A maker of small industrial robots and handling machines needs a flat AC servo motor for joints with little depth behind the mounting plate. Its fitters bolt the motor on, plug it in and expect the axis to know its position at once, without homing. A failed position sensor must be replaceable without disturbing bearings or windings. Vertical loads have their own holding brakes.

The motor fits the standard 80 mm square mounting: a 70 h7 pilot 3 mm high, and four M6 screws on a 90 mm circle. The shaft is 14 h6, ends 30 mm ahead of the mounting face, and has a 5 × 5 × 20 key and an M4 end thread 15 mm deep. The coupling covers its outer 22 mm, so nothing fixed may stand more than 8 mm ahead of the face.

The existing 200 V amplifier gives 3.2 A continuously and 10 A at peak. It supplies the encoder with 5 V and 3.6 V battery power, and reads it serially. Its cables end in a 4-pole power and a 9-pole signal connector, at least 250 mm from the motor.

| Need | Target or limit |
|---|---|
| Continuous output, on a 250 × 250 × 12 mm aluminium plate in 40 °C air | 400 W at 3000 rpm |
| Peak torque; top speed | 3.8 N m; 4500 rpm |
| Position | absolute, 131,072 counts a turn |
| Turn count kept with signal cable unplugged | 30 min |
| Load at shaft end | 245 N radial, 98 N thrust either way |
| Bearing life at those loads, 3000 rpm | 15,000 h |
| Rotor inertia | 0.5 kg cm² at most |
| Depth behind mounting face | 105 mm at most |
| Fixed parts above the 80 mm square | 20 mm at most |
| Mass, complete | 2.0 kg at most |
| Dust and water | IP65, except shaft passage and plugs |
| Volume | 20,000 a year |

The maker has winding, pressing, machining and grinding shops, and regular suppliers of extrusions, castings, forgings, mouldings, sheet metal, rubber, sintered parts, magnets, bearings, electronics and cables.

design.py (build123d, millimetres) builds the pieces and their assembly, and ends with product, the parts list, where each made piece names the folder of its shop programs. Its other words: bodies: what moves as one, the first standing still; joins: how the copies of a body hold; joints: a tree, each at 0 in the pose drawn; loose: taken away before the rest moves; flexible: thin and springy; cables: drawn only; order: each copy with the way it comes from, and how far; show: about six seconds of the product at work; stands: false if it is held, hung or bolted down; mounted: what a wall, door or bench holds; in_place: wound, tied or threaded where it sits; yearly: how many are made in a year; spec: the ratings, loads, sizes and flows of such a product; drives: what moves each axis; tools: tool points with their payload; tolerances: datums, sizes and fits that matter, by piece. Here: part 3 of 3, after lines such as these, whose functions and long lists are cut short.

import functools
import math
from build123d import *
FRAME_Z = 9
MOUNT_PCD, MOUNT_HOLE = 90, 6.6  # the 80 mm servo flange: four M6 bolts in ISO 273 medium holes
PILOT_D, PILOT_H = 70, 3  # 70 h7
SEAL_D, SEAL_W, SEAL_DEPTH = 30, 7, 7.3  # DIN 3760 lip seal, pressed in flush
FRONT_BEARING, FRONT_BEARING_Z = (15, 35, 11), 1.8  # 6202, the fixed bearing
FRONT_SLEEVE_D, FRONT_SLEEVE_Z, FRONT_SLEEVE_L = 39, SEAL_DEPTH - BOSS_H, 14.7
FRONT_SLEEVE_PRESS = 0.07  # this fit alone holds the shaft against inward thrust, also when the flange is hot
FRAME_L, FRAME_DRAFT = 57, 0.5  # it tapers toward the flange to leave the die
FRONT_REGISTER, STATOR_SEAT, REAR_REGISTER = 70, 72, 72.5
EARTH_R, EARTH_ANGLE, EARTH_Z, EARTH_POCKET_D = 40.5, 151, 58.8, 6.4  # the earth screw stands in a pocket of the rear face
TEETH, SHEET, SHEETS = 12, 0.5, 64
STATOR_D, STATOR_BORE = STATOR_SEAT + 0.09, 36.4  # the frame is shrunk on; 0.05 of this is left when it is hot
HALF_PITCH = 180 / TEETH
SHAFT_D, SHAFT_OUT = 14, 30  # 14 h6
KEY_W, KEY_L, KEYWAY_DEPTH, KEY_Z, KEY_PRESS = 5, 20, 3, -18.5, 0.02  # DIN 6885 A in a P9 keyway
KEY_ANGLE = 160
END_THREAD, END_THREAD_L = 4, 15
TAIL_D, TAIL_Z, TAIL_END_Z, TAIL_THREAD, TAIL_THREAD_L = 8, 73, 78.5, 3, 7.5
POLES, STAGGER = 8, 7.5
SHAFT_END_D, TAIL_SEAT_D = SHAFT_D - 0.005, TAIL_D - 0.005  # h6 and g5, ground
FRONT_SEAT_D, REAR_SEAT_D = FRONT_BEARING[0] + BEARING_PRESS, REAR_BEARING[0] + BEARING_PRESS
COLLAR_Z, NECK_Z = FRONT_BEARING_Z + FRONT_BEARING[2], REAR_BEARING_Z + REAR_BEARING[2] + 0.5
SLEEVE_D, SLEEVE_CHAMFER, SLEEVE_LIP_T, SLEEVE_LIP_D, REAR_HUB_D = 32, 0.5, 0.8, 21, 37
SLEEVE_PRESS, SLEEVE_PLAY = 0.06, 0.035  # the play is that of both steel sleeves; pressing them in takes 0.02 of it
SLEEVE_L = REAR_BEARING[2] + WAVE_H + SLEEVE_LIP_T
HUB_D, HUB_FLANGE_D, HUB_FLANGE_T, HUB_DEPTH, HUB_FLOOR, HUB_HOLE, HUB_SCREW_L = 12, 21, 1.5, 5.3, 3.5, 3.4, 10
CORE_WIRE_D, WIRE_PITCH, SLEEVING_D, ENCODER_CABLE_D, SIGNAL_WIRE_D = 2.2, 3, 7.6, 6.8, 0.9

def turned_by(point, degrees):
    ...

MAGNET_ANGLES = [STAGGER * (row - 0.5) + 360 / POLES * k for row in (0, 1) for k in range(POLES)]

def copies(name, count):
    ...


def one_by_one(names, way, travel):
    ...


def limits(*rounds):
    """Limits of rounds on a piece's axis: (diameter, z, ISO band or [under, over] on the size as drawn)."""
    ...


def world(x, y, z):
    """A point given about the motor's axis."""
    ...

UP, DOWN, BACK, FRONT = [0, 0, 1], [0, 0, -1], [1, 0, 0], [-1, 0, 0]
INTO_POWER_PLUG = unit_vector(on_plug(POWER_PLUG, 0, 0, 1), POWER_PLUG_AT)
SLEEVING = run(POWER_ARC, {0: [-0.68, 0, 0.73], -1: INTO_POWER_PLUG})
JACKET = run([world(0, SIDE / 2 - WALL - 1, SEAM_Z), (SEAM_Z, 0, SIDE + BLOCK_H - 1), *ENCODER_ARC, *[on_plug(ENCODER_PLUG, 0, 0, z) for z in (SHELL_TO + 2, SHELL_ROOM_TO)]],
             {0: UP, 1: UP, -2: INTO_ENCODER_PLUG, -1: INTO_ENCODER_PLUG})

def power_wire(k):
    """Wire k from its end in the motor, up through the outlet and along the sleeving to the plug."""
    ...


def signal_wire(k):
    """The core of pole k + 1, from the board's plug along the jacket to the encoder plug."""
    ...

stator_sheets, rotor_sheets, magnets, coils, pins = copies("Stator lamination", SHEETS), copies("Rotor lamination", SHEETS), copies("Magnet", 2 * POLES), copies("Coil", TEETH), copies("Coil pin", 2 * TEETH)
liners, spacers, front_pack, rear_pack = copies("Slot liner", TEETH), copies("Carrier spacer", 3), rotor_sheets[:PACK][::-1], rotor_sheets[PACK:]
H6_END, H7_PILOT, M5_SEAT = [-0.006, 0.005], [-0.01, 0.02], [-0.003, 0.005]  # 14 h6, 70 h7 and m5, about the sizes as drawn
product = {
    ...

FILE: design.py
    "joins": [
        # Body bolts, hub screw and carrier screws also go in with thread lock, and the stator pin with sealant; these have no joins of their own
        *[[a, b, "press"] for pack in (stator_sheets, front_pack, rear_pack) for a, b in zip(pack, pack[1:])],  # interlocked in the die
        *[[sheet, "Frame-1", "press"] for sheet in stator_sheets],  # the pack drops into the frame at 180 C, which shrinks on it
        *[[pin, "Frame-1", "press"] for pin in ("Stator pin-1", *copies("Dowel", 2))],
        *[[coil, insulator, "tie"] for coil in coils for insulator in copies("Insulator", 2)],
        *[[coil, liner, "tie"] for coil, liner in zip(coils, liners)],
        *[[pin, "Insulator-2", "press"] for pin in pins],  # on its knurl
        *[[pin, coils[k // 2], "solder"] for k, pin in enumerate(pins)],
        *[[pin, "Ring board-1", "solder"] for pin in pins],
        *[["Potting-1", wetted, "glue"] for wetted in ("Frame-1", "Power outlet-1", "Stator pin-1", "Earth lug-1", "Earth screw-1")],
        *[[sheet, "Shaft-1", "press"] for sheet in rotor_sheets + copies("Balance ring", 2)],  # on the knurl
        *[[magnet, rotor_sheets[k // POLES * SHEETS // 2 + j], "glue"] for k, magnet in enumerate(magnets) for j in (2, SHEETS // 2 - 3)],  # to every sheet under it
        *[[magnet, f"Balance ring-{k // POLES + 1}", "glue"] for k, magnet in enumerate(magnets)],
        *[["Rotor wrap-1", magnet, "glue"] for magnet in magnets],
        ["Front bearing inner ring-1", "Shaft-1", "press"],
        ["Rear bearing inner ring-1", "Shaft-1", "press"],
        ["Key-1", "Shaft-1", "press"],
        ["Bearing sleeve-1", "Rear bracket-1", "press"],
        ["Front sleeve-1", "Front flange-1", "press"],
        ["Front bearing outer ring-1", "Front sleeve-1", "glue"],  # retaining compound
        ["Oil seal-1", "Front flange-1", "press"],
        *[[spacer, "Encoder carrier-1", "press"] for spacer in spacers],
        ["Encoder board-1", "Encoder carrier-1", "glue"],  # on the two pegs
        ["Backup capacitor-1", "Encoder board-1", "solder"],
        ["Code disc-1", "Encoder hub-1", "glue"],
        ["Encoder lamp-1", "Encoder carrier-1", "glue"],
        ["Encoder lamp-1", "Encoder board-1", "solder"],
        ["Detector array-1", "Encoder board-1", "solder"],
        ["Board socket-1", "Encoder board-1", "solder"],
        ["Fixed mask-1", "Detector array-1", "glue"],
        ["Power outlet-1", "Frame-1", "glue"],
        ["Outlet cap-1", "Power outlet-1", "snap"],
        ["Rating label-1", "Frame-1", "glue"],
        *[[band, "Shaft bag-1", "tie"] for band in copies("Rubber band", 2)],
    ],
    "joints": [
        {"name": "shaft", "type": "hinge", "on": "stator", "moves": "rotor", "at": world(0, 0, FRONT_BEARING_Z + FRONT_BEARING[2] / 2), "axis": BACK},
        {"name": "bag", "type": "slide", "on": "rotor", "moves": "bag", "at": world(0, 0, KEY_Z), "axis": FRONT, "range": [0, 45], "loose": True},
    ],
    "drives": [{"joint": "shaft", "by": ["Coil-1", "Magnet-1"], "rated": 1.27, "peak": 3.8, "speed": 4500 * 6, "brake": False}],
    "tools": [{"on": "Shaft-1", "at": world(0, 0, -SHAFT_OUT), "payload_kg": 25}],
    # Rails, all from the amplifier, which stands in a cabinet of its own and holds the fuses, the overload trip, the battery and the stop circuit (contactor and dynamic brake):
    #   U V W   three-phase, 200 V class, 2.8 A rated, 8.8 A peak: power plug (9 A) - red, white, black 0.75 mm2 - ring board - four coils a phase, in star
    #   earth   power plug - green-yellow 0.75 mm2 - lug under a screw of its own, on bare metal of the frame
    #   5 V     0.1 A: encoder plug - encoder lead - board plug - 3.3 V regulator, processor, detector, lamp, RS-485 driver
    #   3.6 V   battery, 0.1 mA: the same lead, through a diode, keeps the count of turns; lamp and detector then only flash
    #           with the lead unplugged, the 0.22 F on the board keeps it for 40 minutes
    #   screen  of the encoder lead: board plug - a net of its own - carrier screw and spacer - rear bracket; only 4.7 nF and 1 Mohm join it to 0 V
    #   data    two serial pairs of the same lead go to the amplifier's encoder input. There is no brake and no fan.
    "cables": [
        *[{"d": CORE_WIRE_D, "finish": f"{colour} plastic", "through": power_wire(k)} for k, colour in enumerate(("#4cc060", "#c0282e", "white", "black"))],
        {"d": SLEEVING_D, "finish": "#1c1d1e plastic", "through": SLEEVING},
        {"d": ENCODER_CABLE_D, "finish": "#303233 rubber", "through": JACKET},
        *[{"d": SIGNAL_WIRE_D, "finish": f"{colour} plastic", "through": signal_wire(k)}  # 5 V, battery, 0 V, two pairs, screen
          for k, colour in enumerate(("red", "orange", "black", "blue", "white", "green", "yellow", "grey"))],
    ],
    # The leads aren't pieces: U, V and W are soldered into the ring board on the bench, and the plugs are crimped on last
    "order": [
        {"put": ["Frame-1"]},
        {"put": ["Stator pin-1"], "from": [0, *turned_by((1, 0), HALF_PITCH)], "travel": 10},
        {"put": ["Dowel-1"], "from": FRONT, "travel": 10},
        {"put": ["Dowel-2"], "from": BACK, "travel": 10},
        {"group": "wound stator", "steps": [
            {"put": stator_sheets[:1]},
            *one_by_one(stator_sheets[1:], BACK, 10),
            {"put": ["Insulator-1"], "from": FRONT, "travel": 10},
            {"put": liners, "from": BACK, "travel": 40},
            {"put": ["Insulator-2"], "from": BACK, "travel": 10},
            {"put": pins, "from": BACK, "travel": 12},
            {"put": coils, "in_place": "wound"},
            {"put": ["Ring board-1"], "from": BACK, "travel": 15}]},
        {"put": ["@wound stator"], "from": BACK, "travel": 65},
        {"put": ["Earth lug-1"], "path": [[0, *turned_by((-8, 0), EARTH_ANGLE)], [15, 0, 0]]},
        *one_by_one(["Spring washer-5", "Earth screw-1"], BACK, 20),
        *one_by_one(["Power outlet-1", "Power bush-1", "Outlet cap-1"], UP, 15),  # over the four wires, which are laid in view before the resin is cast
        {"put": ["Potting-1"], "in_place": "poured"},
        {"group": "front pack", "steps": [{"put": front_pack[:1]}, *one_by_one(front_pack[1:], FRONT, 5)]},
        {"group": "rear pack", "steps": [{"put": rear_pack[:1]}, *one_by_one(rear_pack[1:], BACK, 5)]},
        {"group": "rotor", "steps": [
            {"put": ["Shaft-1"]},
            *one_by_one(["Balance ring-1", "@front pack", "@rear pack"], BACK, 65),
            *[{"put": [magnet], "from": [0, *turned_by((1, 0), KEY_ANGLE + angle)], "travel": 10} for magnet, angle in zip(magnets, MAGNET_ANGLES)],
            *one_by_one(["Balance ring-2"], BACK, 35),
            {"put": ["Rotor wrap-1"], "in_place": "wound"},
            {"put": ["Rear bearing inner ring-1", "Rear bearing outer ring-1"], "from": BACK, "travel": 30}]},
        {"group": "flange with rotor", "steps": [
            {"put": ["Front flange-1"]},
            *one_by_one(["Front sleeve-1", "Front O-ring-1"], BACK, 20),
            {"put": ["Front bearing inner ring-1", "Front bearing outer ring-1"], "from": BACK, "travel": 25},
            *one_by_one(["Bore circlip-1"], BACK, 15),
            {"put": ["@rotor"], "from": BACK, "travel": 55},
            *one_by_one(["Shaft circlip-1", "Oil seal-1"], FRONT, 40)]},
        {"put": ["@flange with rotor"], "from": FRONT, "travel": 85},
        {"group": "bracket", "steps": [
            {"put": ["Rear bracket-1"]},
            *one_by_one(["Bearing sleeve-1", "Wave washer-1", "Rear O-ring-1"], FRONT, 20)]},
        {"put": ["@bracket"], "from": BACK, "travel": 30},
        {"put": copies("Body bolt", 4), "from": FRONT, "travel": 85},
        {"group": "disc on hub", "steps": [{"put": ["Encoder hub-1"]}, *one_by_one(["Code disc-1"], BACK, 10)]},  # centred on a master spindle
        {"group": "reading board", "steps": [
            {"put": ["Encoder board-1"]},
            *one_by_one(["Detector array-1", "Fixed mask-1", "Backup capacitor-1"], FRONT, 10),  # the mask is set from the two peg holes
            *one_by_one(["Board socket-1"], BACK, 10)]},
        {"group": "encoder", "steps": [  # built and tried in the clean room; it goes on and comes off whole
            {"put": ["Encoder carrier-1"]},
            {"put": spacers, "from": BACK, "travel": 15},
            *one_by_one(["@disc on hub", "@reading board"], BACK, 20),
            *one_by_one(["Encoder lamp-1"], FRONT, 20)]},
        *one_by_one(["Hub shim-1", "@encoder", "Hub screw-1"], BACK, 20),
        *[{"put": copies(name, 3), "from": BACK, "travel": 25} for name in ("Carrier washer", "Carrier screw")],
        {"put": ["Board plug-1"], "from": UP, "travel": 8},
        *one_by_one(["Cover gasket-1", "Encoder bush-1", "Encoder cover-1"], BACK, 25),
        *[{"put": copies(name, 4), "from": BACK, "travel": 30} for name in ("Washer", "Spring washer", "Cover screw")],
        {"put": ["Rating label-1"], "from": [0, 1, 0], "travel": 10},
        {"put": ["Power plug-1"], "from": INTO_POWER_PLUG, "travel": 10},
        {"put": ["Encoder plug-1"], "from": UP, "travel": 10},
        {"put": ["Plug shell-1"], "from": BACK, "travel": 15},
        {"put": ["Plug shell-2"], "from": FRONT, "travel": 15},
        {"put": ["Key-1"], "from": [0, *turned_by((1, 0), KEY_ANGLE)], "travel": 12},
        {"put": ["Shaft bag-1"], "from": FRONT, "travel": 30},
        {"put": copies("Rubber band", 2), "in_place": "wound"},
    ],
    "show": [
        {"move": {"bag": 45}, "seconds": 1},
        {"move": {"shaft": 90}, "seconds": 0.5},
        {"move": {"shaft": 180}, "seconds": 0.5},
        {"move": {"shaft": 1080}, "seconds": 2.5, "steady": True},
        {"move": {"shaft": 0}, "seconds": 2},
    ],
    "tolerances": {
        "Shaft": limits((SHAFT_END_D, KEY_Z, H6_END), (FRONT_SEAT_D, -SEAL_W / 2, M5_SEAT), (FRONT_SEAT_D, FRONT_BEARING_Z + 1, M5_SEAT), (REAR_SEAT_D, NECK_Z - 1, M5_SEAT), (TAIL_SEAT_D, TAIL_Z + 1, "h5")),
        "Encoder hub": limits((TAIL_D, HUB_DEPTH / 2, "H6")),  # it centres the code disc on the shaft
        "Front flange": limits((FRONT_SLEEVE_D, FRAME_Z, "JS7"), (PILOT_D, -PILOT_H / 2, H7_PILOT)),
        "Front sleeve": limits((FRONT_SLEEVE_D + FRONT_SLEEVE_PRESS, FRONT_SLEEVE_L / 2, "js7")),
        "Rear bracket": limits((SLEEVE_D, -SLEEVE_L / 2, "JS7")),
        "Bearing sleeve": limits((SLEEVE_D + SLEEVE_PRESS, SLEEVE_L / 2, "js7")),
        "Frame": limits((STATOR_SEAT, FRAME_L / 2, "JS7")),
        "Stator lamination": limits((STATOR_D, SHEET / 2, [-0.045, 0.045])),
    },
    "stands": False,
    "mounted": ["Front flange-1"],
    "spec": {
        "grams": 1700,
        "volts": 200, "watts": 400,  # the amplifier's supply, and the output at the shaft
        "ip": 65,  # of the body; the shaft's passage and the plugs have less
        "mates": [["Front flange-1", f"PCD {MOUNT_PCD}"], ["Shaft-1", f"M{END_THREAD}"]],
        "loads": [{"on": "Shaft-1", "newtons": 245, "way": DOWN, "at": world(0, 0, -SHAFT_OUT)}, {"on": "Shaft-1", "newtons": 98, "way": BACK, "at": world(0, 0, -SHAFT_OUT)},
                  {"joint": "shaft", "newton_metres": 3.8}],
    },
}
